**Hand-over note: unmanned orchard sprayer chassis**

I visited a specialist maker of fruit-growing machines that sells through farm dealers. Its growers work steep, narrow, often wet rows, and want nobody sitting in the spray. They need a low, radio-controlled chassis on rubber tracks that carries the spray liquid and takes interchangeable spray modules. The maker expects to sell 100 a year. It is an upper-middle product: price matters, but a breakdown in the spraying season matters more.

**Work**
- Payload 350 kg, liquid and module together. At least 300 litres of liquid, kept stirred.
- Modules weigh up to 50 kg, bolt on, and draw 15 L/min at 15 bar through a G1/2 quick coupling.
- Climbs 20 degrees fully laden, and stands there with the power off. At least 3.5 km/h.
- Two hours' work without a stop for energy, far from any mains supply.
- Mean ground pressure, laden, no more than 25 kPa.

**Size**
- No more than 1.5 m wide, 2.3 m long and 1.1 m high, with everything that sticks out.
- At least 150 mm of ground clearance between the tracks.
- No more than 650 kg empty, for the dealers' trailers.

**Control and safety**
- Follows recorded lines, and knows its heading while standing. The satellite antennas have 5/8-11 threads.
- A stop button on the machine. One failed contact or cut lead must not keep it driving.

**Surroundings and service**
- Rain, dust, spray drift, branches, and days of 35 °C.
- Dealers have hand tools and a bearing supplier. They must reach whatever needs regular service without stripping the machine.

**The maker**
A sheet-metal and welding shop for farm machinery. It has no budget for press or casting tools, and can pay for one simple mould. Two fitters assemble the machines.

The designer's answer:

**What the slope asks of the tracks**

I size everything at the note's limits: 650 kg empty plus 350 kg makes 1,000 kg. On 20 degrees the weight pulls back with 1,000 × 9.81 × sin 20° = 3.36 kN. Turning on the spot may be worse. With 1.21 m of track on the ground, 1.1 m between track centres and a friction of 0.7, each track must push 0.7 × 9,810 × 1.21 / 4 / 1.1 = 1.9 kN.

A nine-tooth sprocket on a 72 mm pitch has a pitch radius of 103 mm. A 3 kW motor gives 9.55 N m at 3,000 rpm. Through 28:1 at 92 % that is 246 N m, or 2.4 kN a track, and twice that for short peaks. The climb needs 1.7 kN a track, so 1.4 kN in all is left for rolling resistance. A turn on the slope needs about 3.5 kN from one track and draws on the peak. The gearbox is rated at 600 N m, against a peak of 492. The motor's 20 N m spring brake holds 560 N m at the sprocket, or 10.9 kN for both tracks.

Batteries alone lose. Two hours at 6 kW is 12 kWh, nearly four packs of 72 V, 45 Ah at 30 kg each, and there is no mains to charge them. I take one such pack, a 9.7 kW petrol engine and a 6 kW generator. The pack covers the peaks.

**Fitting it under the branches**

The engine goes in the nose, the tank in the middle, and motors, pump and battery in the rear. An in-line motor, brake, encoder and gearbox would be 427 mm long. Two of them would fill 854 of the 867 mm between the drive plates. Right-angle gearboxes turn the motors lengthwise and leave about 600 mm between them for pump and hoses.

The hull is a trough welded from folded 1.9 mm S235 sheets, with wings over the tracks and two rings of tube round the edge. An open tube frame would need a separate belly pan and splash walls. Four 76 × 25 mm cross members carry the hull on the track beams. If two of their eight ends bear the whole machine, each bends under 4.9 kN at 110 mm, which makes 120 MPa. S235 yields at 235.

Each beam is folded from 3.4 mm plate. Nine fixed rollers run on two 6204 bearings each, in grease behind lip seals. Sprung bogies would ride better, but at walking pace I don't want the extra pivots in mud. The rollers are turned from C45, since they wear. Dealers can buy the bearings and seals anywhere.

The idler slides in a tube on the beam, and an M20 screw sets it over 50 mm. In reverse the tight run passes round the idler, so peak drive puts 2 × 4.8 kN on it. I design for 14 kN, which leaves 4.4 kN for pretension. There is no recoil spring, so a stone caught in the track loads screw and bearings hard. How hard has to be worked out; above 14 kN the fork needs a spring.

The sprocket is 19 mm 42CrMo4, laser-cut and hardened, and six screws hold it to its hub, so it can be changed. Overhung, it would pull on the gearbox from 117 mm outside its face. I therefore carry the shaft's outer end in a self-aligning 22205 on an arm from the beam. This bearing floats 2.5 mm each way and takes up what the welded frame is out. The shaft's 12 × 8 keys bear 42 MPa at rated torque.

**One mould, and the rest from sheet**

The one mould goes to the tank: rotomoulded HDPE, 5 mm thick, 373 litres to the brim and filled to 350. A welded stainless tank would need no mould, but many seams, and it would be hard to shape round the wings. The floor falls 2.5 degrees to a sump. A moulding may be 1 % out, so the tank lies between foam pads under two ratchet straps, and its suction and agitator hoses have loops to let it move.

At 100 a year the hull, beams and hood are laser-cut and bent. That asks for one inside radius per gauge and flat facets. Only the hood's end walls are rolled. A moulded hood would need a second mould. Sheets too large to tumble have their edges brushed by hand.

The hood has four sections. The two end ones swing up on hinges, and a ratchet stay holds each at 80 degrees. Eight windows give access to M8 nuts on posts, where a module's brackets bolt on.

**Heat, wires and the stop**

A firewall keeps the engine's heat from the tank. A baffle lets the engine's fan and air cleaner draw from the cold right side, where the petrol tank stands. In the rear, two fans draw an estimated 0.09 m³/s. At 1.7 kW of losses the air warms by 1,700 / (0.09 × 1.15 × 1,005) = 16 K.

Controllers, fuses and receivers stand in a welded aluminium box under the rear hood. Every lead plugs into a sealed socket, so the box is wired on a bench and lifts out whole. Leads run forward over the wings on small bridges.

The stop button has two closed contacts, each with its own cable over its own wing. One feeds the contactor's coil and the brakes, the other enables the motor controllers. Either one alone stops the drives. If the contact that feeds the brakes sticks, though, they would close only once the control board saw that the two contacts differ, and a laden machine could meanwhile roll downhill. So the other contact also holds in a relay on the control board, through which the brakes get their current.

With a button on the nose alone, someone behind would have to walk round or use the radio. A second one therefore sits in the rear hood's end wall, 775 mm above the ground. Its two contacts are in series with the first's, each by its own cable.

**Assembly and service**

The frame is welded in a jig and painted. Then come rollers, idlers, gearmotors and sprockets; engine, tank and pump; battery and box; the hood, built on a bench; and last the tracks, levered on and tensioned. The battery slides out through a bolted hatch in the rear wall, under the electrics.

**Against the hand-over note**

- Size: met. Over latch rings, the rear button's guard and tail pipe it is 1,330 wide, 2,061 long and 972 high, against 1,500, 2,300 and 1,100.
- Ground clearance: met, 183 mm under the cross members, where 150 is asked.
- Empty mass: I aimed at 500 kg. The pieces add up to an estimated 574 kg, inside 650, to be weighed.
- Payload: 350 kg, met at rest for the cross members, at 120 of 235 MPa. Their welds' fatigue on rough ground has to be worked out. Floor, tank runners and module posts are to be tested under load. A full 350-litre fill of water uses all of it, so with a 50 kg module the grower may fill only 300 litres. The tank needs a mark there, which the model lacks.
- Liquid supply: met by the pump's rating of 20 L/min at 20 bar. At 15 L/min only 5 L/min is left for the agitator. The rule of thumb, 5 % of the contents a minute, asks for 15 with 300 litres, so a larger pump or a separate agitator must be chosen, and stirring while spraying is to be tested.
- Speed: met, 107 rpm × 0.648 m = 4.2 km/h, over the 3.5 asked.
- Climb: the brakes hold, with 10.9 kN against 3.4. Rated torque is enough while the ground's drag stays under 1.4 kN; this has to be measured on wet soil, and more drag needs a lower gear. Balance and grip on a wet slope, laden, are to be tested.
- Ground pressure: met, 9,810 N / (2 × 0.2 × 1.21 m²) = 20 kPa of the 25 allowed.
- Two hours' work: to be tested. About 7 kW at the crankshaft and 0.45 L/kWh empty the 9-litre fuel tank in 2.9 hours.
- Lines and heading: the receiver works out position and heading from two antennas, 880 mm apart on 5/8-11 studs; to be tested.
- Stop: with one failed contact or cut lead either button still stops the drives and closes the brakes. This is to be tested with each contact bridged in turn, first on the level and then on a slope.
- Weather and heat: to be tested. The charge regulator runs hot, at an estimated 108 °C on a 40 °C day at full current, and cuts its output when it overheats. If that happens at 35 °C, it needs a larger heat sink.
- Branches: antennas and hot silencer stand some 100 mm above the deck, the tail pipe some 150, and they need guards that aren't drawn yet.
- Service: met for engine, battery and electrics, through hoods and hatch. The pump is reached through the hatch once the battery is out, so its service intervals must be checked. The suction strainer is awkward: it sits behind the tank, and the middle cover and the rear hood's stay must be unbolted to reach it. It needs regular cleaning, so this misses the note: before the sale it must move into the suction hose, to a place within reach without unbolting a cover. That place, the hose's way there and what the longer hose costs the pump in suction have to be worked out. The 30 kg battery is a lift for two.
- Price: not costed, and neither is the hand brushing of edges; both must be before release.

The model has neither the strainer's move nor the stronger stirring yet.

design.py (build123d, millimetres) builds the pieces and their assembly, and ends with product, the parts list, where each made piece names the folder of its shop programs. Its other words: bodies: what moves as one, the first standing still; joins: how the copies of a body hold; joints: a tree, each at 0 in the pose drawn; stops: copies that meet at the end of a range; loops: pins that close a linkage; couples: gears, screws, belts and cables; rolls: how it runs on the floor; cables: drawn only; order: each copy with the way it comes from, and how far; show: about six seconds of the product at work; along: threaded on before the wire is fixed; carries: the load of its use; yearly: how many are made in a year; spec: the ratings, loads, sizes and flows of such a product; drives: what moves each axis; tools: tool points with their payload. Part 1 of 4:

FILE: design.py
"""Tracked sprayer chassis. The lamps face -y; the machine's left side is +x."""

from itertools import accumulate, pairwise
from math import acos, atan2, cos, degrees, hypot, pi, radians, sin, tan

from build123d import *


# Sheet and plate gauges, and the inside bend radius of each
THIN_T, HOOD_T, HULL_T, SHELF_T, BEAM_T, PLATE_T, FORK_T, LUG_T, WHEEL_T = 1.21, 1.52, 1.9, 3.04, 3.42, 4.76, 7.94, 9.53, 19.05
BEND_R = {THIN_T: 1.5, HOOD_T: 2, HULL_T: 2.5, SHELF_T: 4, BEAM_T: 4}
EDGE_BREAK = 0.3  # every laser-cut edge is broken so far, by tumbling or brushing, and is drawn square

# Frame: two rings of tube on a sheet hull
HALF_W, HALF_L, RAIL_TOP = 650, 990, 580
TUBE, CAP_H, TUBE_WALL, TUBE_R = 25.4, 19.05, 1.9, 2.5
WING_Z = RAIL_TOP - CAP_H
RAIL_Z = WING_Z - TUBE
INNER_W, INNER_L = HALF_W - TUBE, HALF_L - TUBE
TIE_HOLE_Y = 930
RAIL_DRAIN_D, RAIL_DRAIN_Y, RAIL_DRAIN_DOWN = 6, 680, 4.5
HULL_X, BELLY_Z = 440, 208
HULL_IN, FLOOR_Z = HULL_X - HULL_T, BELLY_Z + HULL_T
CHIN_Z, CHIN_RUN = 400, 130
CHIN_Y = -HALF_L + CHIN_RUN
BUMPER_X, BUMPER_Z = 463, 419
STAY, STAY_ANGLE = 19.05, 40
CROSS_W, CROSS_WALL, CROSS_Y = 76.2, 2.7, (-400, -115, 150, 690)
BULKHEAD_Y, BULKHEAD_TOP, BULKHEAD_LIP, HOOD_GAP = (-459, 349), (809, 520), (18, 50), 9
HATCH, HATCH_Z, HATCH_LAP = (464, 294), 373, (32, 12)
FAN_AT, FAN, FAN_PITCH, GRILLE = (362, 462), (120, 38), 105, (8, 12)  # 120 mm fans; the grille's slot and pitch
DRAIN_D, DRAINS = 16, ((410, -760), (330, -495), (130, -250), (365, 20), (130, 290), (250, 420), (100, 950))  # on both sides, in every bay
OIL_HOLE, LIMBER_X, LIMBER_R = (-30, -750, 50), (-400, -280, 0, 280, 400), 10

# Bumper
LAMP_X, LAMP_Z, LAMP_WINDOW, LAMP_BOLT_Y = 560, 486, (116, 86), -955
RECESS_X, RECESS_Z, RECESS, RECESS_DEPTH = -265, 486, (320, 84), 32
STOP_X, KEY_X, PANEL_HOLE = -270, -150, 22.4  # 22 mm panel devices
LEAD_WAY = (-900, LAMP_Z)  # where the lamps' leads pass the hull
BUTTON_X, BUTTON_Z, BUTTON_HOLE = (-20, 22, 64), 508, 19.4
BUMPER_SLOT_X, BUMPER_SLOT_Z, BUMPER_SLOT = (-25, 79, 246, 350), (430, 455, 480), (98, 7)
CHIN_SLOT, CHIN_SLOT_PITCH, CHIN_SLOT_DOWN = (215, 5), (265, 20), 85
RECTIFIER_X, RECTIFIER_DOWN, RECTIFIER_PITCH = -129, 105, 74
RECTIFIER_H, RECTIFIER_FIN = 34, 30

# Track 200 x 72 x 55, and the wheels that it runs on
TRACK_X, TRACK_W, PITCH, LINKS = 550, 200, 72, 55
CARCASS, CORD, LUG_H, TOOTH_H, SPROCKET_HOLE = 16, 8, 19, 16, (24, 38)
RUN_Z = CARCASS + LUG_H
ROLLER_R, LARGE_R, ROLLER_L, WAIST_L, WAIST_R = 41, 62, 118, 68, 18
ROLLER_MID = 125
ROLLER_Y = [ROLLER_MID + d for d in (-605, -485, -355, 0, 355, 485, 605)]
LARGE_Y = [ROLLER_MID + d for d in (-240, 240)]
TOP_ROLLER = (60, 333)
SPROCKET, TEETH, TOOTH_TIP = (845, 300), 9, 113
ROOT_R = TEETH * PITCH / (2 * pi) - CORD
SAG_R, SAG = 3000, ((440, 378), (-300, 365))
BELLY_R, BELLY_Y = 300, -500  # the stiff track bellies out ahead of the first roller
BEAM_W, BEAM_TOP, BEAM_LOW, BEAM_BEVEL, STEP_Z, STEP_Y, BEAM_NOSE, BEAM_TAIL = 140, 230, 52, 22, 175, -515, -696, 745
BEAM_IN = BEAM_W - 2 * BEAM_T
BEAM_FOOT = (ROLLER_Y[0], ROLLER_Y[-1] + 8)  # the lower corners stand back behind the end rollers, clear of the track on a step
RIB_LOW, RIB_PLAY = 168, 0.2
GUIDE, GUIDE_WALL, GUIDE_L, SHANK, SHANK_WALL = (88.9, 63.5), 2.7, 114, (82.55, 57.15), 3
IDLER, IDLER_R, IDLER_HUB_R = (-720.5, BEAM_TOP + GUIDE[1] / 2), 116, 38
FORK_IN, FORK_REACH, FORK_R, SHANK_L, TENSION_TRAVEL = 112, 130, 66, 165, 50
FORK_BACK = IDLER[0] + FORK_REACH + FORK_T
GUIDE_Y, ANCHOR_Y, ANCHOR_W = FORK_BACK + TENSION_TRAVEL, -310, 70

# Each wheel's bearings lie in grease between two lip seals, which run on sleeves
BEARINGS = {"6204": (20, 47, 14, 28.6), "6305": (25, 62, 17, 36.6), "22205": (25, 52, 18, 33.6)}  # bore, outside, width, inner ring
SEAL_LAND, SEAL_W = {"6204": 28, "6305": 35, "22205": 30}, 7  # seals DIN 3760, as wide outside as their bearings
WHEELS = {"Roller": (BEAM_IN, "6204", 23.812, 25), "Idler": (FORK_IN, "6305", 31.75, 50)}  # room between the walls, bearing, the axle's bar, the hub's bore
WHEEL_FIT, SLEEVE_FIT, HUB_FIT, LIGHT_FIT = 0.016, 0.04, 0.02, 0.01  # interference: N7 in a wheel, a sleeve on its axle, and m6 and k5 on the drive shaft
SLIDE_PLAY = 0.02  # a standing bearing ring, and the shaft in the gearbox, slide in
SIDE_PLAY = 0.5  # between an axle's end and its wall, until the bolt draws the wall in
END_PLAY = 0.2  # on each side of a wheel bearing's inner ring, so that the two bearings can't be braced against each other
SLEEVE_L, SLEEVE_RIM, BOSS_R, AXLE_TAP = 11 - END_PLAY, (44.45, 2), 29, 24
ROLLER_HOLES = (6, 86, 22)  # count, circle and size of those that lighten a large roller

# Track drive, measured outward from the track's middle
DRIVE_FACE = HULL_IN - PLATE_T - TRACK_X
GEARBOX_W, GEARBOX_R, GEARBOX_REACH, GEARBOX_PCD, GEARBOX_SPIGOT, RATIO = 130, 80, 136, 130, 80, 28
MOTOR_PCD, MOTOR_L, MOTOR_NM, MOTOR_RPM, GEAR_EFFICIENCY = 145, 215, 9.55, 3000, 0.92
OUTPUT_PROUD, SHAFT_D, COLLAR_D, COLLAR_END = 8, 40, 50.8, 26
KEY, KEY_SEAT = (12, 8, 110), 5  # DIN 6885 A; its flank bears 42 MPa at the rated torque, and 84 at the peak
HUB_FLANGE, HUB_D, HUB_L, HUB_PCD = (110, 12), 60, 120, 86
HUB_START = DRIVE_FACE + OUTPUT_PROUD
HUB_END = HUB_START + HUB_L
KEY_AT = (DRIVE_FACE - GEARBOX_W / 2, HUB_START + HUB_L / 2)
ARM_IN = 39.5
ARM_OUT = ARM_IN + LUG_T
ARM_BOLTS, HOUSING_PCD, HOUSING_FLANGE = ((663, 256), (711, 262)), 77, (88, 8)
HOUSING_D, HOUSING_L, FLOAT, SEAL_RING_L = 62, 19, 2.5, 12  # the outer bearing floats so far each way
HOUSING_SPIGOT = BEARINGS["22205"][2] + 2 * (FLOAT + SEAL_W) - HOUSING_L
BEARING_AT = ARM_OUT - HOUSING_SPIGOT + SEAL_W + FLOAT
ARM_PINS, ARM_PIN = ((645, 248), (727, 244)), (8, 18)

# Hood
HOOD_X, HOOD_Y, HOOD_R, TAIL_R, DECK_Z, CREASE_Z, SLOPE = 623, 972, 240, 180, 820, 706, 40
SLOPE_RUN = (DECK_Z - CREASE_Z) / tan(radians(SLOPE))
DECK_X = HOOD_X - SLOPE_RUN
SEAMS, SEAM_GAP = (-480, 145, 522), 3
WINDOW_Y, WINDOW_W, WINDOW_DOWN, WINDOW_UP, WINDOW_R = (-556, -172, 246, 630), 86, 109, 38, 16
TRIM_LIP, TRIM_T = 7, 1.5
POST_X, POST_BOLT_Z = 608, 632
VENT, VENT_PITCH, VENT_Z = (88, 10), 110, (600, 623, 646, 669, 692)
LOUVRE, LOUVRE_Y, LOUVRE_UP = (86, 17), (-565, -660, -755), (30, 59, 88, 117, 146)
NOTCH_X, NOTCH_Y, NOTCH_R = (406, 538), (-850, -676), 20
FILLER_Y, FILLER_D = -120, 470
HINGE_X = ((-440, 0, 440), (-440, -170, 170, 440), (-440, 0, 440))
HINGE_L, LEAF_T, HINGE_UP, HINGE_RIVETS = 100, 2.45, 5.5, (34, 18)
HOOD_OPEN, HOOD_STOP = 80, 86  # a stay latches at the first; a lift to the second frees it
HINGE_BAR, HINGE_BAR_T = (966, 30), 3.04
STAY_X, STAY_FOOT, STAY_HEAD, FOOT_BOLTS, EYE_L = 482, (80, 585), (165, 800), (466, 20), 10  # a hood stay's pivots: from the seam, and up
LATCH_Z, LATCH_BACK, LATCH_T, LATCH_HOLES, LATCH_PIVOT, KEEPER_HOLES = 598, 13, 1.48, (-57, -7), (-44, 10), (31, 7)
NOSE_LATCH_Z = RAIL_TOP - CAP_H / 2 + KEEPER_HOLES[0]
HANDLE_D, HANDLE_SPAN, HANDLE_H, HANDLE_R, HANDLE_UP, HANDLE_TAP = 9.525, 115, 36, 15, 85, 12
FERRULE, FERRULE_FLOOR = (14, 10), 1
REAR_HANDLE_Z, REAR_STOP_XZ, AERIAL_Y = 750, (-150, 775), 880
ANTENNA, ANTENNA_POST_H, LEAD_HOLE, SPARE_HOLE = (440, 85), 32, (3, 79), (45, 52)
TAB_Y, TAB_X, SET_HOLE = ((-400, 60), (345, 470)), 605, 8.5  # the hood can be set by 1.25 each way
FIN_Y = 905

# Engine bay
SILENCER, SILENCER_D, SILENCER_Z, PIPE_D, PIPE_R = (477, -770), 88.9, (730, 916), 28.575, 60
TIP_RISE, TIP_BEND, TIP_END, TIP_DOWN = 5, 35, 10, 50
BEARER_Y, BEARER_H, MOUNT_X, MOUNT_H = (-820, -560), 36, (-150, 190), 30
ENGINE_Y, CRANK_Z, PORT_X, PORT_Z, PORT_BOLTS = -690, 420, 50, 625, 29
GENERATOR_END, PORT_GASKET, BELLOWS_L = 230, 1.5, 200
BRACKET, BRACKET_FOOT, BRACKET_BOLTS = (62, 64), 68, [(x, y) for x in (-19, 13) for y in (-57, 57)]
BAFFLE_X, ENGINE_PLAY, RECOIL_D, CLEANER = -212, 8, 150, (180, 130, 630)  # the air cleaner's width, height and middle
BAFFLE_WAYS = {"stop": (-880, 608), "lamp": (-850, 450), "fuel": (-570, PORT_Z)}
ENGINE_Z = FLOOR_Z + BEARER_H + MOUNT_H
FUEL_TANK, FUEL_TAP, FUEL_BOLTS = (-465, -680), (118, 110, 18), [(x, y) for x in (-65, -15) for y in (-163, 163)]
STARTER_AT, STARTER_SIZE = (325, -690), (150, 87, 145)
STRAP_W, STRAP_FOOT, STRAP_TOE = 31.75, 22, 14

# Spray tank and pump
TANK_GAP, TANK_PAD, TANK_PAD_AT = 12, (120, 60, 18), (330, 430)  # the moulding may be 1 % out; foam pads take up the gap to each bulkhead
TANK_Y = (BULKHEAD_Y[0] + TANK_GAP, BULKHEAD_Y[1] - TANK_GAP)
TANK_LOW_X, TANK_X, TANK_STEP, TANK_TOP, TANK_R, TANK_EDGE, TANK_WALL = 430, 510, 568, 785, 30, 12, 5
SUMP_X, SUMP_H, TANK_FALL, TANK_RUNNER = (64, 72), 40, 2.5, (245, 90)  # the floor falls by degrees to a sump that runs the whole length
BEAD_X, BEAD_R, BEAD_DEPTH = 350, 90, 12
NECK_D, NECK_TOP, NECK_BORE, LID_D, LID_PCD, LID_THREAD, LID_RING_T = 512, 805, 390, 455, 426, 374, 6
LID_PITCH, FILLER_SEAL = 6, (20, 20)
GASKET_T, GASKET_FIT, PAD, PAD_FIT = 3, 2, (60, 30, 6), 4  # foam, squeezed by a third
STRAP_Y, STRAP_BOLT_X, WEBBING = (-412, 220), 548, (35, 1.5)
STRAP_PLATE_T, STRAP_HEEL, DOUBLER_W = 8, 20, 100
OUTLET, DRAIN, JET = (30, FLOOR_Z + 30), (-30, FLOOR_Z + 30), (30, FLOOR_Z + 105)
G_HALF, G_PITCH, BOSS, BOSS_HOLE, VALVE_L = 20.96, 1.814, (34, 10), 25, 96  # the thread is G1/2
VALVE_TAIL, JET_BORE, LOOP_X = (40, 80), 6, 180  # the tail's end, aside and along; the hoses to the pump loop out to LOOP_X
COUPLING, COCK = (288, 350), (-288, 234)
PUMP_HEAD, PUMP_BOLTS = 130, [(x, y) for x in (-120, 40) for y in (-65, 65)]
PUMP_AT = (OUTLET[0] - PUMP_HEAD, 572)

# Electrics
BATTERY_Y, BATTERY_SIZE, BATTERY_FOOT, BATTERY_BOLT = 833, (400, 270, 220), (26, 12), (213, 945)
BATTERY_RUNNER = (60, 282, 18)
BATTERY_Z, BATTERY_FRONT = FLOOR_Z + BATTERY_RUNNER[2], BATTERY_Y - BATTERY_SIZE[1] / 2
SHELF_X, SHELF_Y = 500, (550, 945)
SHELF_Z = WING_Z + SHELF_T
SHELF_BOLTS = [(x, y) for x in (-475, 475) for y in (680, 900)]
BOX_X, BOX_Y, BOX_H, RIM, BOX_LIP = 420, (560, 935), 160, (7, 20), 16  # the rim stands in and out from the walls
RIM_STANDOFF, BOX_GASKET = (7.1, 6), (14, 4)  # the lid seats on the standoffs, and so squeezes the foam by a quarter
RIM_Z = SHELF_Z + BOX_H
LID_Z = RIM_Z + RIM_STANDOFF[1]
UNITS = {  # places in the box, case size, and the screws' places across its two ears
    "Motor controller": (((335, 770), (-335, 770)), (150, 190, 62), (-55, 55)),
    "Main fuse": (((-228, 700),), (40, 90, 35), (0,)),
    "Generator fuse": (((-100, 690),), (40, 90, 35), (0,)),
    "Branch fuse": (((-140, 690), (-178, 690)), (30, 50, 25), (0,)),
    "Contactor": (((-160, 812),), (66, 66, 70), (0,)),
    "Precharge relay": (((-100, 815),), (40, 50, 35), (0,)),
    "Busbar": (((-48, 715), (-5, 715)), (28, 140, 25), (0,)),  # minus, plus
    "Converter": (((-20, 868),), (110, 75, 35), (0,)),
    "Radio receiver": (((78, 870),), (80, 50, 22), (0,)),
    "Satellite receiver": (((187, 868),), (130, 70, 35), (0,)),
}
EAR = 10
CONNECTORS = {"Power": (48, 1.5, 55, 12, 64), "Signal": (30, 1.5, 36, 12, 48), "Coax": (11.11, 0.907, 14, 8, 18)}  # thread, pitch, the nut's flats, grip, the plug's length
SOCKETS = {  # in the box's front wall; each is keyed for its own plug
    "right signals": ("Signal", -385), "right motor": ("Power", -322), "battery": ("Power", -245), "pump": ("Power", -168), "generator": ("Power", -91),
    "rear loom": ("Signal", -28), "stop": ("Signal", 24), "starter": ("Signal", 76), "nose loom": ("Signal", 128),
    "radio": ("Coax", 176), "right antenna": ("Coax", 212), "left antenna": ("Coax", 248), "left motor": ("Power", 322), "left signals": ("Signal", 385),
}
SOCKET_Z, SOCKET_FLANGE, SOCKET_IN, ISOLATOR_X, ISOLATOR_IN, BREATHER_X = SHELF_Z + 115, 4, 30, -215, 60, 300
BOARD_XY, BOARD, BOARD_T, BOARD_UP = (138, 710), (190, 100), 1.6, 10
BOARD_HOLES = [(x, y) for x in (-88, 13, 88) for y in (-30, 30)]
PLUG_X, PLUG_Y, PLUG_H = [26 * k for k in range(-3, 4)], 42, 10
BRIDGE_X, BRIDGE_Y, BRIDGE_W, LANE_Z = 569, (-660, -320, -30, 300), 44, BAFFLE_WAYS["stop"][1]

# Standard fasteners by thread size
HEXAGON = {5: (8, 3.5, 4.7), 6: (10, 4, 5.2), 8: (13, 5.3, 6.8), 10: (16, 6.4, 8.4), 12: (18, 7.5, 10.8), 20: (30, 12.5, 18)}  # flats, head, nut
CLEARANCE = {3: 3.4, 4: 4.5, 5: 5.5, 6: 6.6, 8: 9, 10: 11, 12: 13, 20: 21}
TAPPING, TAPPING_PILOT = (4.8, 19), 3.8
CLINCH = {5: (6.4, 8.7, 2), 6: (8.7, 11, 4)}  # shank, body, height
WELD_NUT = (22.5, 2, 10)  # DIN 977 M8: flange, its thickness, height
RIVET_HOLE, JAM_T = 4.2, 10

X, Y, Z = Vector(1, 0, 0), Vector(0, 1, 0), Vector(0, 0, 1)
SIDES = {"left": 1, "right": -1}
ON_Z, UNDER_Z = (Align.CENTER, Align.CENTER, Align.MIN), (Align.CENTER, Align.CENTER, Align.MAX)
FROM_EDGE = (Align.CENTER, Align.MIN)


# ---------------------------------------------------------------- features that many pieces share

def ring_of(count, diameter, start=0):
    return [(diameter / 2 * cos(radians(start + 360 * k / count)), diameter / 2 * sin(radians(start + 360 * k / count))) for k in range(count)]


def block(x, y, z, mode=Mode.ADD, r=0):
    """A box between the limits x, y and z; r rounds its upright edges."""
    with BuildSketch(Plane.XY.offset(z[0])) as plan:
        with Locations((sum(x) / 2, sum(y) / 2)):
            RectangleRounded(x[1] - x[0], y[1] - y[0], r) if r else Rectangle(x[1] - x[0], y[1] - y[0])
    extrude(plan.sketch, amount=z[1] - z[0], mode=mode)


def rod(d, start, way, length, mode=Mode.ADD):
    with Locations(Plane(start, z_dir=way)):
        Cylinder(d / 2, length, align=ON_Z, mode=mode)


def drill(d, spots, plane=Plane.XY, depth=30):
    """Holes at spots of the plane, reaching depth to both sides of it."""
    with BuildSketch(plane) as holes:
        with Locations(*spots):
            Circle(d / 2)
    extrude(holes.sketch, amount=depth, both=True, mode=Mode.SUBTRACT)


def turned(profile, mode=Mode.ADD):
    """Revolves a profile of (radius, z) about z."""
    with BuildSketch(Plane.XZ) as half:
        Polygon(*profile, align=None)
    revolve(half.sketch, Axis.Z, mode=mode)


def hexagon(flats, z0, z1):
    with BuildSketch(Plane.XY.offset(z0)) as plan:
        RegularPolygon(flats / 2, 6, major_radius=False)
    extrude(plan.sketch, amount=z1 - z0)


def tube_section(w, h, wall, r=TUBE_R):
    with BuildSketch() as section:
        RectangleRounded(w, h, r)
        RectangleRounded(w - 2 * wall, h - 2 * wall, r - wall, mode=Mode.SUBTRACT) if r > wall else Rectangle(w - 2 * wall, h - 2 * wall, mode=Mode.SUBTRACT)
    return section.sketch


def bent(points, t, r=None):
    """The section of a bent sheet: t thick, to the left of the line through points."""
    r, line = r or BEND_R[t], [Vector(p) for p in points]
    left = [Z.cross(b - a).normalized() for a, b in pairwise(line)]
    back = [p + (m + n) * t / (1 + m.dot(n)) for p, m, n in zip(line, [left[0], *left], [*left, left[-1]])]
    with BuildSketch() as section:
        Polygon(*line, *back[::-1], align=None)
        for p, q, m, n in zip(line[1:], back[1:], left, left[1:]):
            outer, inner = (p, q) if m.cross(n).Z > 0 else (q, p)
            fillet(section.vertices().sort_by_distance(outer)[0], r + t)
            fillet(section.vertices().sort_by_distance(inner)[0], r)
    return section.sketch


def setback(t, angle=90):
    """From a bend's outside corner to where its radius begins."""
    return (BEND_R[t] + t) * tan(radians(abs(angle) / 2))


def fold(sheet, middle, heading, width, angle, t):
    """Adds a bend to the edge of a sheet that lies on the plane; gives the flange's plane, y pointing on."""
    edge = Plane(sheet.location * Pos(*middle) * Rot(0, 0, heading - 90))
    centre = edge.origin + edge.z_dir * (t + BEND_R[t] if angle > 0 else -BEND_R[t])
    axis = Axis(centre, edge.x_dir * (1 if angle > 0 else -1))
    with BuildSketch(Plane(edge.origin, edge.x_dir, -edge.y_dir)) as section:
        Rectangle(width, t, align=FROM_EDGE)
    revolve(section.sketch, axis, abs(angle))
    turn = lambda v: v.rotate(Axis((0, 0, 0), axis.direction), abs(angle))
    return Plane(centre + turn(edge.origin - centre), edge.x_dir, turn(edge.z_dir))


def flange(sheet, middle, heading, width, angle, t, length):
    """A bend with a plain flange."""
    plane = fold(sheet, middle, heading, width, angle, t)
    with BuildSketch(plane) as flat:
        Rectangle(width, length, align=FROM_EDGE)
    extrude(flat.sketch, amount=t)
    return plane


def wrap(circles):
    """Arcs of a band that runs anticlockwise round circles (u, v, r); r < 0 lies outside it.
    Each is (centre, r, heading where it begins, turn), in radians."""
    headings = [atan2(b[1] - a[1], b[0] - a[0]) + acos((b[2] - a[2]) / hypot(b[0] - a[0], b[1] - a[1])) - pi / 2 for a, b in pairwise([*circles, circles[0]])]
    turns = [(b - a) % (2 * pi) if c[2] > 0 else -((a - b) % (2 * pi)) for a, b, c in zip([headings[-1], *headings], headings, circles)]
    return [(Vector(c[:2]), c[2], a, turn) for c, a, turn in zip(circles, [headings[-1], *headings], turns)]


def on_arc(arc, share, out=0):
    centre, r, heading, turn = arc
    return centre + Vector(sin(heading + share * turn), -cos(heading + share * turn)) * (r + out)


def wrapped(circles, out=0):
    """The face inside that band."""
    arcs = wrap(circles)
    with BuildSketch() as face:
        with BuildLine():
            for arc, following in pairwise([*arcs, arcs[0]]):
                ThreePointArc(*(on_arc(arc, share, out) for share in (0, 0.5, 1)))
                Line(on_arc(arc, 1, out), on_arc(following, 0, out))
        make_face()
    return face.sketch


# ---------------------------------------------------------------- frame

def sawn_tube(w, h, wall, length):
    """Rectangular tube along z, about its middle."""
    with BuildPart() as tube:
        extrude(tube_section(w, h, wall), amount=length / 2, both=True)
    return tube.part


def make_side_rail():
    return sawn_tube(TUBE, TUBE, TUBE_WALL, 2 * HALF_L - 2 * HULL_T)


def make_end_rail():
    return sawn_tube(TUBE, TUBE, TUBE_WALL, 2 * INNER_W)


def make_side_cap_rail():
    """Rain that enters the tie holes leaves by two drains in the inner wall, under the hood"""
    with BuildPart() as rail:
        add(sawn_tube(TUBE, CAP_H, TUBE_WALL, 2 * HALF_L - 2 * HULL_T))
        for end in (-1, 1):
            rod(10, (0, 0, end * TIE_HOLE_Y), Y, CAP_H, Mode.SUBTRACT)
            rod(RAIL_DRAIN_D, (0, -RAIL_DRAIN_DOWN, end * RAIL_DRAIN_Y), -X, TUBE, Mode.SUBTRACT)
    return rail.part


def make_end_cap_rail():
    with BuildPart() as rail:
        add(sawn_tube(TUBE, CAP_H, TUBE_WALL, 2 * INNER_W))
    return rail.part


def make_nose_cap_rail():
    """The front one is drilled for the rivets of the latch's keeper."""
    with BuildPart() as rail:
        add(make_end_cap_rail())
        for side in (-1, 1):
            rod(RIVET_HOLE, (0, 0, side * KEEPER_HOLES[1]), -X, TUBE, Mode.SUBTRACT)
    return rail.part


def make_rail_plug():
    """Closes the ends of both side rails."""
    with BuildPart() as plug:
        with BuildSketch():
            RectangleRounded(TUBE, TUBE + CAP_H, TUBE_R)
        extrude(amount=HULL_T)
    return plug.part


def make_corner_post():
    return sawn_tube(TUBE, TUBE, TUBE_WALL, RAIL_Z - BUMPER_Z)


STAY_L = (HALF_W - STAY / 2 / sin(radians(STAY_ANGLE)) - TUBE_R - HULL_X) / cos(radians(STAY_ANGLE))


def make_stay():
    """Props the rear rail from the hull; mitred to both."""
    with BuildPart() as stay:
        extrude(tube_section(STAY, STAY, TUBE_WALL), amount=STAY_L, both=True)
        split(bisect_by=Plane((0, 0, -STAY_L / 2), z_dir=Z.rotate(Axis.Y, STAY_ANGLE)))
        split(bisect_by=Plane((0, 0, STAY_L / 2), z_dir=Z.rotate(Axis.Y, STAY_ANGLE - 90)), keep=Keep.BOTTOM)
    return stay.part


def make_cross_member():
    return sawn_tube(CROSS_W, TUBE, CROSS_WALL, 2 * TRACK_X - BEAM_W)


NOSE_LINE = [(-HALF_L, RAIL_Z), (-HALF_L, CHIN_Z), (CHIN_Y, CHIN_Z - CHIN_RUN), (CHIN_Y, BELLY_Z)]
BUMPER = Plane((0, -HALF_L, 0), X, -Y)
CHIN = Plane((0, -HALF_L, CHIN_Z), X, (0, -1, -1))
RECTIFIER_SCREWS = [(RECTIFIER_X + RECTIFIER_PITCH * (k - 1.5), -RECTIFIER_DOWN) for k in range(4)]


def make_nose():
    """Bumper and chin in one sheet, slotted for the engine's cooling air."""
    with BuildPart() as nose:
        extrude(Plane.YZ * bent(NOSE_LINE, HULL_T), amount=HULL_X, both=True)
        block((-BUMPER_X, BUMPER_X), (-HALF_L, -HALF_L + HULL_T), (BUMPER_Z, RAIL_Z))
        with BuildSketch(BUMPER):
            with Locations((RECESS_X, RECESS_Z)):
                RectangleRounded(*RECESS, 3)
            with Locations(*[(x, z) for x in BUMPER_SLOT_X for z in BUMPER_SLOT_Z]):
                SlotOverall(*BUMPER_SLOT)
            with Locations(*[(x, BUTTON_Z) for x in BUTTON_X]):
                Circle(BUTTON_HOLE / 2)
        extrude(amount=-HULL_T, mode=Mode.SUBTRACT)
        with BuildSketch(CHIN):
            with Locations((0, -CHIN_SLOT_DOWN)), GridLocations(*CHIN_SLOT_PITCH, 3, 6):
                SlotOverall(*CHIN_SLOT)
        extrude(amount=3, both=True, mode=Mode.SUBTRACT)
        drill(CLEARANCE[5], RECTIFIER_SCREWS, CHIN, 3)
    return nose.part


def make_switch_recess():
    """A tray behind the bumper, for the stop button and the key switch."""
    w, h = (size - 2 * BEND_R[HULL_T] for size in RECESS)
    with BuildPart() as tray:
        with BuildSketch():
            Rectangle(w, h)
        extrude(amount=HULL_T)
        for middle, heading, width in (((0, h / 2), 90, w), ((0, -h / 2), 270, w), ((w / 2, 0), 0, h), ((-w / 2, 0), 180, h)):
            flange(Plane.XY, middle, heading, width - 4, 90, HULL_T, RECESS_DEPTH - HULL_T - BEND_R[HULL_T])
        drill(PANEL_HOLE, [(STOP_X - RECESS_X, 0), (KEY_X - RECESS_X, 0)])
    return tray.part


def make_left_lamp_plate():
    """Carries on the bumper, and folds back into the lamp's shelf."""
    with BuildPart() as plate:
        extrude(Plane.YZ.offset(BUMPER_X - LAMP_X) * bent([(0, RAIL_Z - LAMP_Z), (0, BUMPER_Z - LAMP_Z), (55, BUMPER_Z - LAMP_Z)], BEAM_T), amount=INNER_W - BUMPER_X, dir=X)
        with BuildSketch(Plane.XZ):
            RectangleRounded(*LAMP_WINDOW, 4)
        extrude(amount=-BEAM_T, mode=Mode.SUBTRACT)
        drill(CLEARANCE[8], [(0, LAMP_BOLT_Y + HALF_L)], depth=100)
    return plate.part


def make_right_lamp_plate():
    with BuildPart() as plate:
        add(mirror(make_left_lamp_plate(), Plane.YZ, mode=Mode.PRIVATE))
    return plate.part


STARTER_BOLTS = [(STARTER_AT[0], STARTER_AT[1] + side * (STARTER_SIZE[1] / 2 + HULL_T + STRAP_FOOT)) for side in (-1, 1)]
SILENCER_FEET = [(SILENCER[0] + x, SILENCER[1] + y) for x, y in BRACKET_BOLTS]
FAN_SCREWS = [(x * FAN_PITCH / 2, y * FAN_PITCH / 2) for x in (-1, 1) for y in (-1, 1)]
PUMP_FEET = [(PUMP_AT[0] + x, PUMP_AT[1] + y) for x, y in PUMP_BOLTS]
FUEL_FEET = [(FUEL_TANK[0] + x, FUEL_TANK[1] + y) for x, y in FUEL_BOLTS]
TANK_BOLTS = [(side * STRAP_BOLT_X, y) for y in STRAP_Y for side in (1, -1)]
HOOD_BOLTS = [(side * TAB_X, y) for pair in TAB_Y for y in pair for side in (1, -1)]
STAY_BOLTS = [(FOOT_BOLTS[0], SEAMS[1 + end] + end * STAY_FOOT[0] + side * FOOT_BOLTS[1]) for end in (-1, 1) for side in (-1, 1)]
HATCH_BOLTS = [(side * (HATCH[0] + HATCH_LAP[0]) / 2, k * (HATCH[1] / 2 - 20)) for side in (-1, 1) for k in (-1, 0, 1)]
REAR_WALL = Plane((0, HALF_L, HATCH_Z), X, Y)


def make_floor():
    """Belly and rear wall"""
    with BuildPart() as floor:
        extrude(Plane.YZ * bent([(CHIN_Y + HULL_T, BELLY_Z), (HALF_L, BELLY_Z), (HALF_L, RAIL_Z)], HULL_T), amount=HULL_X, both=True)
        belly, rear = Plane.XY.offset(BELLY_Z), Plane.XZ.offset(-HALF_L)
        drill(CLEARANCE[8], STARTER_BOLTS + PUMP_FEET, belly)
        drill(DRAIN_D, [(side * x, y) for x, y in DRAINS for side in (-1, 1)], belly)
        drill(OIL_HOLE[2], [OIL_HOLE[:2]], belly)
        drill(G_HALF + 0.5, [COUPLING, COCK], rear, 3)
        drill(CLINCH[6][0], HATCH_BOLTS, REAR_WALL, 3)
        with BuildSketch(rear):
            with Locations((0, HATCH_Z)):
                RectangleRounded(*HATCH, 4)
            with Locations(*[(side * FAN_AT[0], FAN_AT[1]) for side in (-1, 1)]):
                with Locations(*FAN_SCREWS):
                    Circle(CLEARANCE[5] / 2)
                for up in (GRILLE[1] * k for k in range(-4, 5)):
                    with Locations((0, up)):
                        SlotOverall(round(2 * ((FAN[0] / 2 - 2) ** 2 - up ** 2) ** 0.5), GRILLE[0])
        extrude(amount=HULL_T, mode=Mode.SUBTRACT)
    return floor.part


def make_hatch():
    """The battery slides out through the rear wall, and opens the way to pump and gearmotors"""
    with BuildPart() as hatch:
        with BuildSketch():
            RectangleRounded(*(size + 2 * lap for size, lap in zip(HATCH, HATCH_LAP)), 12)
        extrude(amount=HULL_T)
        drill(CLEARANCE[6], HATCH_BOLTS)
    return hatch.part


def hull_side(side):
    """A side wall, folded out into the wing over the track."""
    top, slant = WING_Z - setback(HULL_T), HULL_T * tan(radians(22.5))
    front, chin, rear = -HALF_L + HULL_T, CHIN_Y + HULL_T, HALF_L - HULL_T
    with BuildPart() as wall:
        extrude(Plane.XZ * bent([(HULL_X, top - 10), (HULL_X, WING_Z - HULL_T), (INNER_W, WING_Z - HULL_T)], HULL_T), amount=INNER_L, both=True)
        with BuildSketch(Plane.YZ.offset(HULL_IN)) as outline:
            Polygon((front, RAIL_Z), (front, CHIN_Z + slant + 0.3), (chin + 0.2, CHIN_Z - CHIN_RUN + slant + 0.1), (chin + 0.2, FLOOR_Z), (rear - 4, FLOOR_Z), (rear, FLOOR_Z + 4),
                    (rear, RAIL_Z), (INNER_L, RAIL_Z), (INNER_L, top), (-INNER_L, top), (-INNER_L, RAIL_Z), align=None)
            with Locations(SPROCKET):
                Circle(GEARBOX_SPIGOT / 2 + 2, mode=Mode.SUBTRACT)
                with Locations(*ring_of(6, GEARBOX_PCD)):
                    Circle(CLEARANCE[10] / 2, mode=Mode.SUBTRACT)
        extrude(amount=HULL_T)
        for d, spots in ((CLEARANCE[8], TANK_BOLTS + SHELF_BOLTS + FUEL_FEET + SILENCER_FEET), (SET_HOLE, HOOD_BOLTS + STAY_BOLTS)):
            drill(d, [(side * x, y) for x, y in spots if side * x > 0], Plane.XY.offset(WING_Z))
        drill(20, [LEAD_WAY], Plane.YZ.offset(HULL_X))
        drill(32, [TOP_ROLLER], Plane.YZ.offset(HULL_X))  # lets a socket reach the top roller's bolt
        if side < 0:
            mirror(about=Plane.YZ, mode=Mode.REPLACE)
    return wall.part


def make_left_hull_side():
    return hull_side(1)


def make_right_hull_side():
    return hull_side(-1)


def make_front_bulkhead():
    """A firewall: it follows the hood, and keeps the engine's heat from the tank. The leads pass its notches over the wings"""
    top, wall, notch = BULKHEAD_TOP[0], HOOD_X - HOOD_GAP, (BRIDGE_X - BRIDGE_W / 2 - 5, LANE_Z + 25)
    shoulder = top - setback(HULL_T) - 2
    half = [(HULL_IN, FLOOR_Z), (HULL_IN, WING_Z), (notch[0], WING_Z), notch, (wall, notch[1]), (wall, shoulder - (wall - DECK_X) * tan(radians(SLOPE))), (DECK_X, shoulder), (DECK_X, top)]
    with BuildPart() as firewall:
        extrude(Plane.YZ * bent([(BULKHEAD_LIP[0], top), (0, top), (0, FLOOR_Z)], HOOD_T), amount=wall, both=True)
        with BuildSketch(Plane.XZ):
            Polygon(*half, *[(-x, z) for x, z in half[::-1]], align=None)
        extrude(amount=2 * BULKHEAD_LIP[0], both=True, mode=Mode.INTERSECT)
    return firewall.part


def make_rear_bulkhead():
    """Holds the tank against the surge of its liquid, with its wide lip as a beam across the hull; the tank's fittings pass its window"""
    top = BULKHEAD_TOP[1]
    with BuildPart() as wall:
        extrude(Plane.YZ * bent([(BULKHEAD_LIP[1], top), (0, top), (0, FLOOR_Z)], HOOD_T), amount=HULL_IN, both=True)
        extrude(rounded(Plane.XZ, (DRAIN[0] - 30, OUTLET[0] + 30), (FLOOR_Z + 6, JET[1] + 30), 15), amount=5, both=True, mode=Mode.SUBTRACT)
    return wall.part


RECTIFIER_AT = CHIN.location * Pos(RECTIFIER_X, -RECTIFIER_DOWN, -HULL_T) * Rot(180, 0, 0)


def make_air_baffle():
    """Parts the engine bay. Fan, air cleaner and petrol tank are on its cold right side; the warm air leaves by the slots on the left"""
    top, back, front, slant = BULKHEAD_TOP[0], BULKHEAD_Y[0] - HOOD_T, HULL_T - HALF_L, HULL_T * tan(radians(22.5)) + 0.3
    lip, tray, rail, chin = BULKHEAD_Y[0] - BULKHEAD_LIP[0] - 1, front + RECESS_DEPTH + 1, 1 - INNER_L, CHIN_Y + HULL_T + 0.2
    with BuildPart() as baffle:
        with BuildSketch(Plane.YZ):
            Polygon((back, FLOOR_Z), (back, top - 5), (lip, top - 5), (lip, top), (rail + (top - CREASE_Z + HOOD_GAP / 2) / tan(radians(SLOPE)), top), (rail, CREASE_Z - HOOD_GAP / 2),
                    (rail, RAIL_Z), (tray, RAIL_Z), (tray, RECESS_Z - RECESS[1] / 2 - 3), (front, RECESS_Z - RECESS[1] / 2 - 3), (front, CHIN_Z + slant),
                    (chin, CHIN_Z - CHIN_RUN + slant), (chin, FLOOR_Z), align=None)
            with Locations(*[(y, FLOOR_Z) for y in BEARER_Y]):
                Rectangle(61, BEARER_H + 0.5, align=FROM_EDGE, mode=Mode.SUBTRACT)
            with Locations((RECTIFIER_AT.position.Y, RECTIFIER_AT.position.Z)):
                Rectangle(78, 2 * (RECTIFIER_H + RECTIFIER_FIN + 4), rotation=-45, mode=Mode.SUBTRACT)
            with Locations((ENGINE_Y, CRANK_Z)):
                Circle(RECOIL_D / 2 + ENGINE_PLAY, mode=Mode.SUBTRACT)
            with Locations((ENGINE_Y, CLEANER[2])):
                RectangleRounded(CLEANER[0] + 2 * ENGINE_PLAY, CLEANER[1] + 2 * ENGINE_PLAY, ENGINE_PLAY, mode=Mode.SUBTRACT)
            with Locations(*BAFFLE_WAYS.values()):
                Circle(10, mode=Mode.SUBTRACT)
        extrude(amount=-THIN_T)
    return baffle.part


def make_wing_doubler():
    """Stiffens the wing under the silencer, from the hull's wall to the rail"""
    with BuildPart() as plate:
        block((HULL_X + 4 - SILENCER[0], INNER_W - 6 - SILENCER[0]), (-BRACKET_FOOT - 2, BRACKET_FOOT + 2), (0, PLATE_T), r=8)
        drill(CLEARANCE[8], BRACKET_BOLTS)
    return plate.part


def make_strap_doubler():
    """Under the wing, it takes a tank strap's pull to the hull's wall and to the rail; the larger hole clears a bolt of the hood"""
    with BuildPart() as plate:
        block((HULL_X + BEND_R[HULL_T] - STRAP_BOLT_X, INNER_W - STRAP_BOLT_X), (-DOUBLER_W / 2, DOUBLER_W / 2), (-PLATE_T / 2, PLATE_T / 2), r=8)
        drill(CLEARANCE[8], [(0, 0)])
        drill(20, [(TAB_X - STRAP_BOLT_X, TAB_Y[0][0] - STRAP_Y[0])])
    return plate.part


def tank_floor(x):
    """The height of the tank's underside, x from its middle."""
    return FLOOR_Z + SUMP_H + (x - SUMP_X[1]) * tan(radians(TANK_FALL))


def make_tank_runner():
    """Bears the tank's sloping floor, and leaves the hull's drains open"""
    inner, outer = (TANK_RUNNER[0] + side * TANK_RUNNER[1] / 2 for side in (-1, 1))
    with BuildPart() as runner:
        extrude(Plane.XZ * bent([(outer, FLOOR_Z), (outer, tank_floor(outer)), (inner, tank_floor(inner)), (inner, FLOOR_Z)], THIN_T), amount=(TANK_Y[1] - TANK_Y[0]) / 2, both=True)
    return runner.part


def make_battery_runner():
    """The battery slides on two of these, level with the hatch's sill"""
    w, length, h = BATTERY_RUNNER
    with BuildPart() as runner:
        extrude(Plane.XZ * bent([(w / 2, 0), (w / 2, h), (-w / 2, h), (-w / 2, 0)], HULL_T), amount=length, dir=Y)
        drill(CLEARANCE[8], [(0, BATTERY_BOLT[1] - BATTERY_FRONT)], Plane.XY.offset(h), 3)
    return runner.part


def make_battery_clip():
    """The far end of the battery's foot slides under it"""
    top = BATTERY_RUNNER[2] + BATTERY_FOOT[1] + 0.5
    with BuildPart() as clip:
        extrude(Plane.YZ * bent([(-25, 0), (0, 0), (0, top), (25, top)], BEAM_T), amount=BATTERY_FOOT[0] / 2 - 1, both=True)
    return clip.part


def make_cable_bridge():
    """The leads along a wing are tied to its flange"""
    top = LANE_Z - 3.5 - WING_Z - HULL_T
    with BuildPart() as bridge:
        extrude(Plane.YZ * bent([(-15, 0), (0, 0), (0, top), (20, top)], HULL_T), amount=BRIDGE_W / 2, both=True)
    return bridge.part


def make_engine_bearer():
    """The rubber mounts screw into nuts that are welded under it"""
    with BuildPart() as bearer:
        extrude(Plane.YZ * bent([(30, 0), (30, BEARER_H), (-30, BEARER_H), (-30, 0)], BEAM_T), amount=HULL_IN, both=True)
        drill(CLEARANCE[8], [(x, 0) for x in MOUNT_X], Plane.XY.offset(BEARER_H))
        drill(2 * LIMBER_R, [(x, 0) for x in LIMBER_X], Plane.XZ, 40)  # limber holes
    return bearer.part


def make_battery_stop():
    """An angle on the floor at each end of the starting battery"""
    with BuildPart() as stop:
        extrude(Plane.XZ * bent([(0, 30), (0, 0), (25, 0)], HULL_T), amount=35, both=True)
    return stop.part


def make_drive_plate():
    """Doubles the hull's wall, and centres the gearbox"""
    with BuildPart() as plate:
        with BuildSketch():
            with Locations((-20, 42)):
                RectangleRounded(260, 244, 15)
            Circle(GEARBOX_SPIGOT / 2 + 0.2, mode=Mode.SUBTRACT)
            with Locations(*ring_of(6, GEARBOX_PCD)):
                Circle(CLEARANCE[10] / 2, mode=Mode.SUBTRACT)
        extrude(amount=PLATE_T)
    return plate.part


def make_module_post():
    """Stands behind a window of the hood, with a welded nut for a spray module's bracket."""
    knee = CREASE_Z - (HOOD_X - POST_X) * tan(radians(45 - SLOPE / 2)) - WING_Z
    with BuildPart() as post:
        extrude(Plane.XZ * bent([(0, 0), (0, knee), (-45 * cos(radians(SLOPE)), knee + 45 * sin(radians(SLOPE)))], BEAM_T), amount=55, both=True)
        drill(CLEARANCE[8], [(0, POST_BOLT_Z - WING_Z)], Plane.YZ)
    return post.part


# ---------------------------------------------------------------- running gear

BOTTOM_ROLLERS = sorted([(y, RUN_Z + ROLLER_R) for y in ROLLER_Y] + [(y, RUN_Z + LARGE_R) for y in LARGE_Y])


def make_track_beam():
    """An open-bottomed beam over the rollers, stepped down under the idler's fork."""
    half, shoulder = BEAM_W / 2, BEAM_TOP - BEAM_BEVEL
    with BuildPart() as beam:
        section = [(half, BEAM_LOW), (half, shoulder), (half - BEAM_BEVEL, BEAM_TOP), (BEAM_BEVEL - half, BEAM_TOP), (-half, shoulder), (-half, BEAM_LOW)]
        extrude(Plane.XZ * bent(section, BEAM_T), amount=HALF_L, both=True)
        with BuildSketch(Plane.YZ):
            Polygon((BEAM_NOSE, STEP_Z), (BEAM_NOSE, 152), (BEAM_FOOT[0], BEAM_LOW), (BEAM_FOOT[1], BEAM_LOW), (782, 105), (BEAM_TAIL, 195),
                    (BEAM_TAIL, BEAM_TOP + 1), (STEP_Y, BEAM_TOP + 1), (STEP_Y, STEP_Z), align=None)
        extrude(amount=BEAM_W, both=True, mode=Mode.INTERSECT)
        drill(CLEARANCE[12], BOTTOM_ROLLERS, Plane.YZ, BEAM_W)
        block((-ANCHOR_W / 2 - RIB_PLAY, ANCHOR_W / 2 + RIB_PLAY), (ANCHOR_Y - RIB_PLAY, ANCHOR_Y + WHEEL_T + RIB_PLAY), (BEAM_TOP - BEAM_T, BEAM_TOP), Mode.SUBTRACT)
    return beam.part


def beam_inside():
    """The beam's hollow above the rollers."""
    half, top, bevel = BEAM_IN / 2 - RIB_PLAY, BEAM_TOP - BEAM_T, BEAM_BEVEL - 1.5
    with BuildSketch() as hollow:
        Polygon((half, RIB_LOW), (half, top - bevel), (half - bevel, top), (bevel - half, top), (-half, top - bevel), (-half, RIB_LOW), align=None)
    return hollow.sketch


def make_beam_rib():
    """Stands in line with a cross member's wall, and keeps the beam's section square"""
    with BuildPart() as rib:
        extrude(beam_inside(), amount=BEAM_T / 2, both=True)
    return rib.part


def make_beam_step():
    """Closes the beam's step; the idler runs in its slot."""
    with BuildPart() as step:
        line = [(BEAM_NOSE, STEP_Z - BEAM_T), (STEP_Y + BEAM_T, STEP_Z - BEAM_T), (STEP_Y + BEAM_T, BEAM_TOP - BEAM_T - 0.5)]
        extrude(Plane.YZ * bent(line, BEAM_T), amount=BEAM_IN / 2, both=True)
        chamfer(step.edges().filter_by(Axis.Y).group_by(Axis.Z)[-1], BEAM_BEVEL - 2)
        with BuildSketch(Plane.XY.offset(STEP_Z)):
            with Locations((0, BEAM_NOSE)):
                SlotOverall(240, 34, rotation=90)
        extrude(amount=-BEAM_T, mode=Mode.SUBTRACT)
    return step.part


def make_fork_guide():
    return sawn_tube(*GUIDE, GUIDE_WALL, GUIDE_L)


def make_tension_anchor():
    """Fills the beam's hollow, and stands up through its top to take the screw's 14 kN."""
    with BuildPart() as anchor:
        with BuildSketch() as outline:
            add(beam_inside())
            with Locations((0, IDLER[1])):
                Rectangle(ANCHOR_W, GUIDE[1] + 2 * BEAM_T)
                Circle(CLEARANCE[20] / 2, mode=Mode.SUBTRACT)
            fillet(outline.vertices().group_by(Axis.Y)[-1], 10)
        extrude(amount=WHEEL_T)
    return anchor.part


def make_roller_post():
    with BuildPart() as post:
        with BuildSketch() as outline:
            with Locations((0, -66)):
                Rectangle(70, 184)
            fillet(outline.vertices().group_by(Axis.Y)[-1], 20)
            Circle(CLEARANCE[12] / 2, mode=Mode.SUBTRACT)
        extrude(amount=LUG_T)
    return post.part


ARM_HOLES, PIN_HOLES = ([(y - SPROCKET[0], z - SPROCKET[1]) for y, z in spots] for spots in (ARM_BOLTS, ARM_PINS))


def make_arm_lug():
    with BuildPart() as lug:
        with BuildSketch():
            foot = BEAM_TOP - SPROCKET[1]
            Polygon((-214, foot), (-100, foot), (-106, foot + 18), (-117, foot + 55), (-204, foot + 48), align=None)
        extrude(amount=LUG_T / 2, both=True)
        drill(10, ARM_HOLES)
        drill(ARM_PIN[0], PIN_HOLES)
    return lug.part


def make_sprocket_arm():
    """Carries the drive shaft's outer bearing. Two dowels take its moment."""
    with BuildPart() as arm:
        extrude(wrapped([(-198, -55, 12), (-113, -55, 12), (0, 0, 50), (-192, -34, 12)]), amount=LUG_T / 2, both=True)
        drill(HOUSING_D + 0.4, [(0, 0)])
        drill(CLEARANCE[10], ARM_HOLES)
        drill(ARM_PIN[0], PIN_HOLES)
        drill(6, ring_of(4, HOUSING_PCD, 45))
    return arm.part


def make_fork_cheek():
    with BuildPart() as cheek:
        extrude(wrapped([(0, 0, FORK_R), (FORK_REACH - 3, 3 - FORK_R, 3), (FORK_REACH - 3, FORK_R - 3, 3)]), amount=FORK_T / 2, both=True)
        drill(CLEARANCE[12], [(0, 0)])
    return cheek.part


def make_fork_back():
    with BuildPart() as back:
        with BuildSketch():
            RectangleRounded(FORK_IN + 2 * FORK_T + 8, 2 * FORK_R, 4)
        extrude(amount=FORK_T)
    return back.part


def make_fork_shank():
    return sawn_tube(*SHANK, SHANK_WALL, SHANK_L)


def make_thrust_plate():
    """Closes the shank, and carries the tension screw's nut"""
    with BuildPart() as plate:
        with BuildSketch():
            RectangleRounded(SHANK[0] - 4, SHANK[1] - 4, 2)
            Circle(CLEARANCE[20] / 2, mode=Mode.SUBTRACT)
        extrude(amount=FORK_T)
    return plate.part


def stations(kind):
    """From a wheel's middle to its bearing's shoulder, to its hub's end and to its axle's end."""
    room, bearing, *_ = WHEELS[kind]
    end = room / 2 - SIDE_PLAY
    return end - SLEEVE_L - END_PLAY - BEARINGS[bearing][2], end - SLEEVE_RIM[1] - 1, end


def bearing_seat(kind, stock=0):
    """The bore at a wheel's end, from the mouth inward: the seat of seal and bearing, and a relief for the inner ring; stock is left in the seat for boring."""
    (shoulder, end, _), (_, bearing, _, bore) = stations(kind), WHEELS[kind]
    seat, relief = (BEARINGS[bearing][1] - WHEEL_FIT) / 2, BEARINGS[bearing][1] / 2 - 3.5
    return [(seat + 0.5, end), (seat - stock, end - 0.5 - stock), (seat - stock, shoulder), (relief, shoulder), (relief, shoulder - 1.5), (bore / 2, shoulder - 1.5)]


def both_ends(half):
    """A whole profile from its upper half."""
    return half + [(r, -z) for r, z in half[::-1]]


def tread(r):
    """From the boss's end inward."""
    boss, end = stations("Roller")[1], ROLLER_L / 2
    return [(BOSS_R - 1, boss), (BOSS_R, boss - 1), (BOSS_R, end), (r - 1.5, end), (r, end - 1.5), (r, WAIST_L / 2)]


def roller(r):
    """Two treads that run beside the track's guide teeth."""
    with BuildPart() as wheel:
        turned(both_ends([(WAIST_R, WAIST_L / 2), *tread(r)[::-1], *bearing_seat("Roller")]))
    return wheel.part


def make_roller():
    return roller(ROLLER_R)


def make_large_roller():
    with BuildPart() as wheel:
        add(roller(LARGE_R))
        drill(ROLLER_HOLES[2], ring_of(*ROLLER_HOLES[:2]), depth=ROLLER_L)
    return wheel.part


IDLER_HUB_END = [(IDLER_HUB_R - 1, stations("Idler")[1]), (IDLER_HUB_R, stations("Idler")[1] - 1)]


def make_idler_hub():
    """Seats two 6305, which together bear 23 kN at rest. The seats are bored once the wheel is welded on."""
    with BuildPart() as hub:
        turned(both_ends([*IDLER_HUB_END[::-1], *bearing_seat("Idler")]))
    return hub.part

def make_idler_wheel():
    """Runs between the guide teeth, on the track's core bars"""
    with BuildPart() as wheel:
        with BuildSketch():
            Circle(IDLER_R)
            Circle(IDLER_HUB_R + 0.2, mode=Mode.SUBTRACT)
            with PolarLocations(77, 7):
                Circle(24, mode=Mode.SUBTRACT)
        extrude(amount=WHEEL_T / 2, both=True)
    return wheel.part


def journal_r(kind):
    return (BEARINGS[WHEELS[kind][1]][0] - SLIDE_PLAY) / 2


def axle_end(kind):
    """From the end inward: lead-in, journal, shoulder."""
    (shoulder, _, end), r = stations(kind), journal_r(kind)
    return [(r - 0.5, end), (r, end - 0.5), (r, shoulder - END_PLAY), (WHEELS[kind][2] / 2, shoulder - END_PLAY)]


def axle(kind):
    """Tapped M12 at both ends."""
    end = stations(kind)[2]
    with BuildPart() as pin:
        turned(both_ends([*axle_end(kind)[::-1], (6, end), (6, end - AXLE_TAP), (5.1, end - AXLE_TAP), (5.1, end - AXLE_TAP - 6), (0, end - AXLE_TAP - 9)]))
    return pin.part


def make_roller_axle():
    return axle("Roller")


def make_idler_axle():
    return axle("Idler")


def sleeve_profile(kind):
    """Its outside and its bore, each from the bearing outward."""
    land, bore, (rim, thick) = SEAL_LAND[WHEELS[kind][1]] / 2, journal_r(kind) - SLEEVE_FIT / 2, SLEEVE_RIM
    return ([(land - 0.5, 0), (land, 1), (land, SLEEVE_L - thick), (rim / 2, SLEEVE_L - thick)], [(bore + 0.5, 0), (bore, 0.5), (bore, SLEEVE_L)])


def seal_sleeve(kind):
    """Pressed on the axle, flush with its end. It stops the inner ring and carries the seal's lip; its rim keeps stones off, and is bevelled to lead in between the walls"""
    outside, bore = sleeve_profile(kind)
    rim = SLEEVE_RIM[0] / 2
    with BuildPart() as sleeve:
        turned([*outside, (rim, SLEEVE_L - 1.5), (rim - 4, SLEEVE_L), *bore[::-1]])
    return sleeve.part


def make_roller_sleeve():
    return seal_sleeve("Roller")


def make_idler_sleeve():
    return seal_sleeve("Idler")


def make_sprocket():
    """Its teeth enter the holes of a 72 mm pitch track."""
    with BuildPart() as wheel:
        with BuildSketch() as outline:
            Circle(ROOT_R)
            with PolarLocations(0, TEETH):
                Polygon((ROOT_R - 4, -16), (TOOTH_TIP, -6), (TOOTH_TIP, 6), (ROOT_R - 4, 16), align=None)
            fillet([v for v in outline.vertices() if min(abs(hypot(v.X, v.Y) - r) for r in (ROOT_R, hypot(TOOTH_TIP, 6))) < 0.01 and abs(v.Y) > 0.01], 3)
            Circle(HUB_D / 2 + 0.2, mode=Mode.SUBTRACT)
        extrude(amount=WHEEL_T / 2, both=True)
        drill(CLEARANCE[8], ring_of(6, HUB_PCD))
    return wheel.part


FLANGE_BACK = -WHEEL_T / 2 - HUB_FLANGE[1]
HUB_NOSE = [(HUB_D / 2 - 1, HUB_END), (HUB_D / 2, HUB_END - 1), (HUB_D / 2, -WHEEL_T / 2), (HUB_FLANGE[0] / 2, -WHEEL_T / 2)]
HUB_TAIL = [(HUB_D / 2 - 1, HUB_START), (HUB_D / 2, HUB_START + 1), (HUB_D / 2, FLANGE_BACK), (HUB_FLANGE[0] / 2, FLANGE_BACK)]
HUB_BORE = [(SHAFT_D / 2 + 1, HUB_END), (SHAFT_D / 2, HUB_END - 1), (SHAFT_D / 2, HUB_START + 0.5), (SHAFT_D / 2 + 0.5, HUB_START)]
KEYWAY_TOP = SHAFT_D / 2 + KEY[1] - KEY_SEAT + 0.3


def make_sprocket_hub():
    """Pressed on the shaft; the inboard end bolt clamps it between the shaft's collar and the gearbox's output"""
    with BuildPart() as hub:
        turned(HUB_NOSE + HUB_TAIL[::-1] + HUB_BORE[::-1])
        block((0, KEYWAY_TOP), (-KEY[0] / 2, KEY[0] / 2), (HUB_START, HUB_END), Mode.SUBTRACT)
        drill(8, ring_of(6, HUB_PCD), Plane.XY.offset(FLANGE_BACK), HUB_FLANGE[1] + 1)
    return hub.part


SHAFT_START, SHAFT_END = DRIVE_FACE - GEARBOX_W + 1, BEARING_AT + BEARINGS["22205"][2] + SEAL_RING_L - 0.5
SHAFT_SEATS = {  # radius, start, end
    "gearbox": ((SHAFT_D - SLIDE_PLAY) / 2, SHAFT_START, HUB_START), "hub": ((SHAFT_D + HUB_FIT) / 2, HUB_START, HUB_END),
    "seal": (SEAL_LAND["22205"] / 2, COLLAR_END, BEARING_AT), "bearing": ((BEARINGS["22205"][0] + LIGHT_FIT) / 2, BEARING_AT, SHAFT_END),
}


def shaft_ends(stock=0):
    """The inner and the outer end, each from its face to the collar; stock is left on the seats for grinding."""
    seat, hub, land, journal = (r + stock for r, *_ in SHAFT_SEATS.values())
    return ([(seat - 1 - stock, SHAFT_START), (seat, SHAFT_START + 1 + stock), (seat, HUB_START), (hub, HUB_START), (hub, HUB_END), (COLLAR_D / 2, HUB_END)],
            [(journal - 0.5 - stock, SHAFT_END), (journal, SHAFT_END - 0.5 - stock), (journal, BEARING_AT), (land - 0.5 - stock, BEARING_AT), (land, BEARING_AT - 0.5 - stock), (land, COLLAR_END), (COLLAR_D / 2, COLLAR_END)])


def make_drive_shaft():
    """Keyed into the gearbox's hollow output, which alone sets it endwise, and into the sprocket's hub"""
    tapped = lambda end, way: [(6, end), (6, end + way * AXLE_TAP), (5.1, end + way * AXLE_TAP), (5.1, end + way * (AXLE_TAP + 6)), (0, end + way * (AXLE_TAP + 9))]
    inner, outer = shaft_ends()
    with BuildPart() as shaft:
        turned(outer + inner[::-1] + tapped(SHAFT_START, 1) + tapped(SHAFT_END, -1)[::-1])
        with BuildSketch(Plane.YZ.offset(SHAFT_D / 2 - KEY_SEAT)):
            with Locations(*[(0, z) for z in KEY_AT]):
                SlotOverall(KEY[2], KEY[0], rotation=90)
        extrude(amount=KEY[1], mode=Mode.SUBTRACT)
    return shaft.part


HOUSING_OUTSIDE = [(31, HOUSING_L), (32, HOUSING_L - 1), (32, HOUSING_FLANGE[1]), (HOUSING_FLANGE[0] / 2, HOUSING_FLANGE[1])]
HOUSING_BACK = [(HOUSING_D / 2 - 1, -HOUSING_SPIGOT), (HOUSING_D / 2, 1 - HOUSING_SPIGOT), (HOUSING_D / 2, 0), (HOUSING_FLANGE[0] / 2, 0)]
HOUSING_R = (BEARINGS["22205"][1] + SLIDE_PLAY) / 2
HOUSING_BORE = [(HOUSING_R + 0.5, HOUSING_L), (HOUSING_R, HOUSING_L - 0.5), (HOUSING_R, 0.5 - HOUSING_SPIGOT), (HOUSING_R + 0.5, -HOUSING_SPIGOT)]


def make_bearing_housing():
    """A self-aligning 22205 floats in its bore, between two seals, and takes up what the welded frame is out."""
    with BuildPart() as housing:
        turned(HOUSING_OUTSIDE + HOUSING_BACK[::-1] + HOUSING_BORE[::-1])
        drill(CLEARANCE[6], ring_of(4, HOUSING_PCD, 45))
    return housing.part


TRACK_WHEELS = [(*SPROCKET, ROOT_R), (SAG[0][0], SAG[0][1] + SAG_R, -SAG_R), (*TOP_ROLLER, ROLLER_R), (SAG[1][0], SAG[1][1] + SAG_R, -SAG_R),
                (*IDLER, IDLER_R), (BELLY_Y, RUN_Z + BELLY_R, BELLY_R), (*BOTTOM_ROLLERS[-1], ROLLER_R)]
TOOTH_PHASE = degrees(wrap(TRACK_WHEELS)[0][2]) - 90  # a tooth stands where the track meets the sprocket


def track_stations(phase):
    """A plane on the track's inner face at each pitch: x across, y along, z outward."""
    arcs, runs = wrap(TRACK_WHEELS), []
    for arc, following in pairwise([*arcs, arcs[0]]):
        runs += [(arc[1] + CORD) * arc[3], (on_arc(following, 0) - on_arc(arc, 1)).length]
    starts, planes = [0, *accumulate(runs)], []
    for link in range(LINKS):
        s = (link + phase) * starts[-1] / LINKS
        k = max(i for i, start in enumerate(starts) if start <= s)
        arc, share = arcs[k // 2], (s - starts[k]) / runs[k]
        heading = arc[2] + arc[3] * (1 if k % 2 else share)
        spot = on_arc(arc, 1) + Vector(cos(heading), sin(heading)) * (s - starts[k]) if k % 2 else on_arc(arc, share)
        planes.append(Plane((0, spot.X, spot.Y), X, (0, sin(heading), -cos(heading))))
    return planes
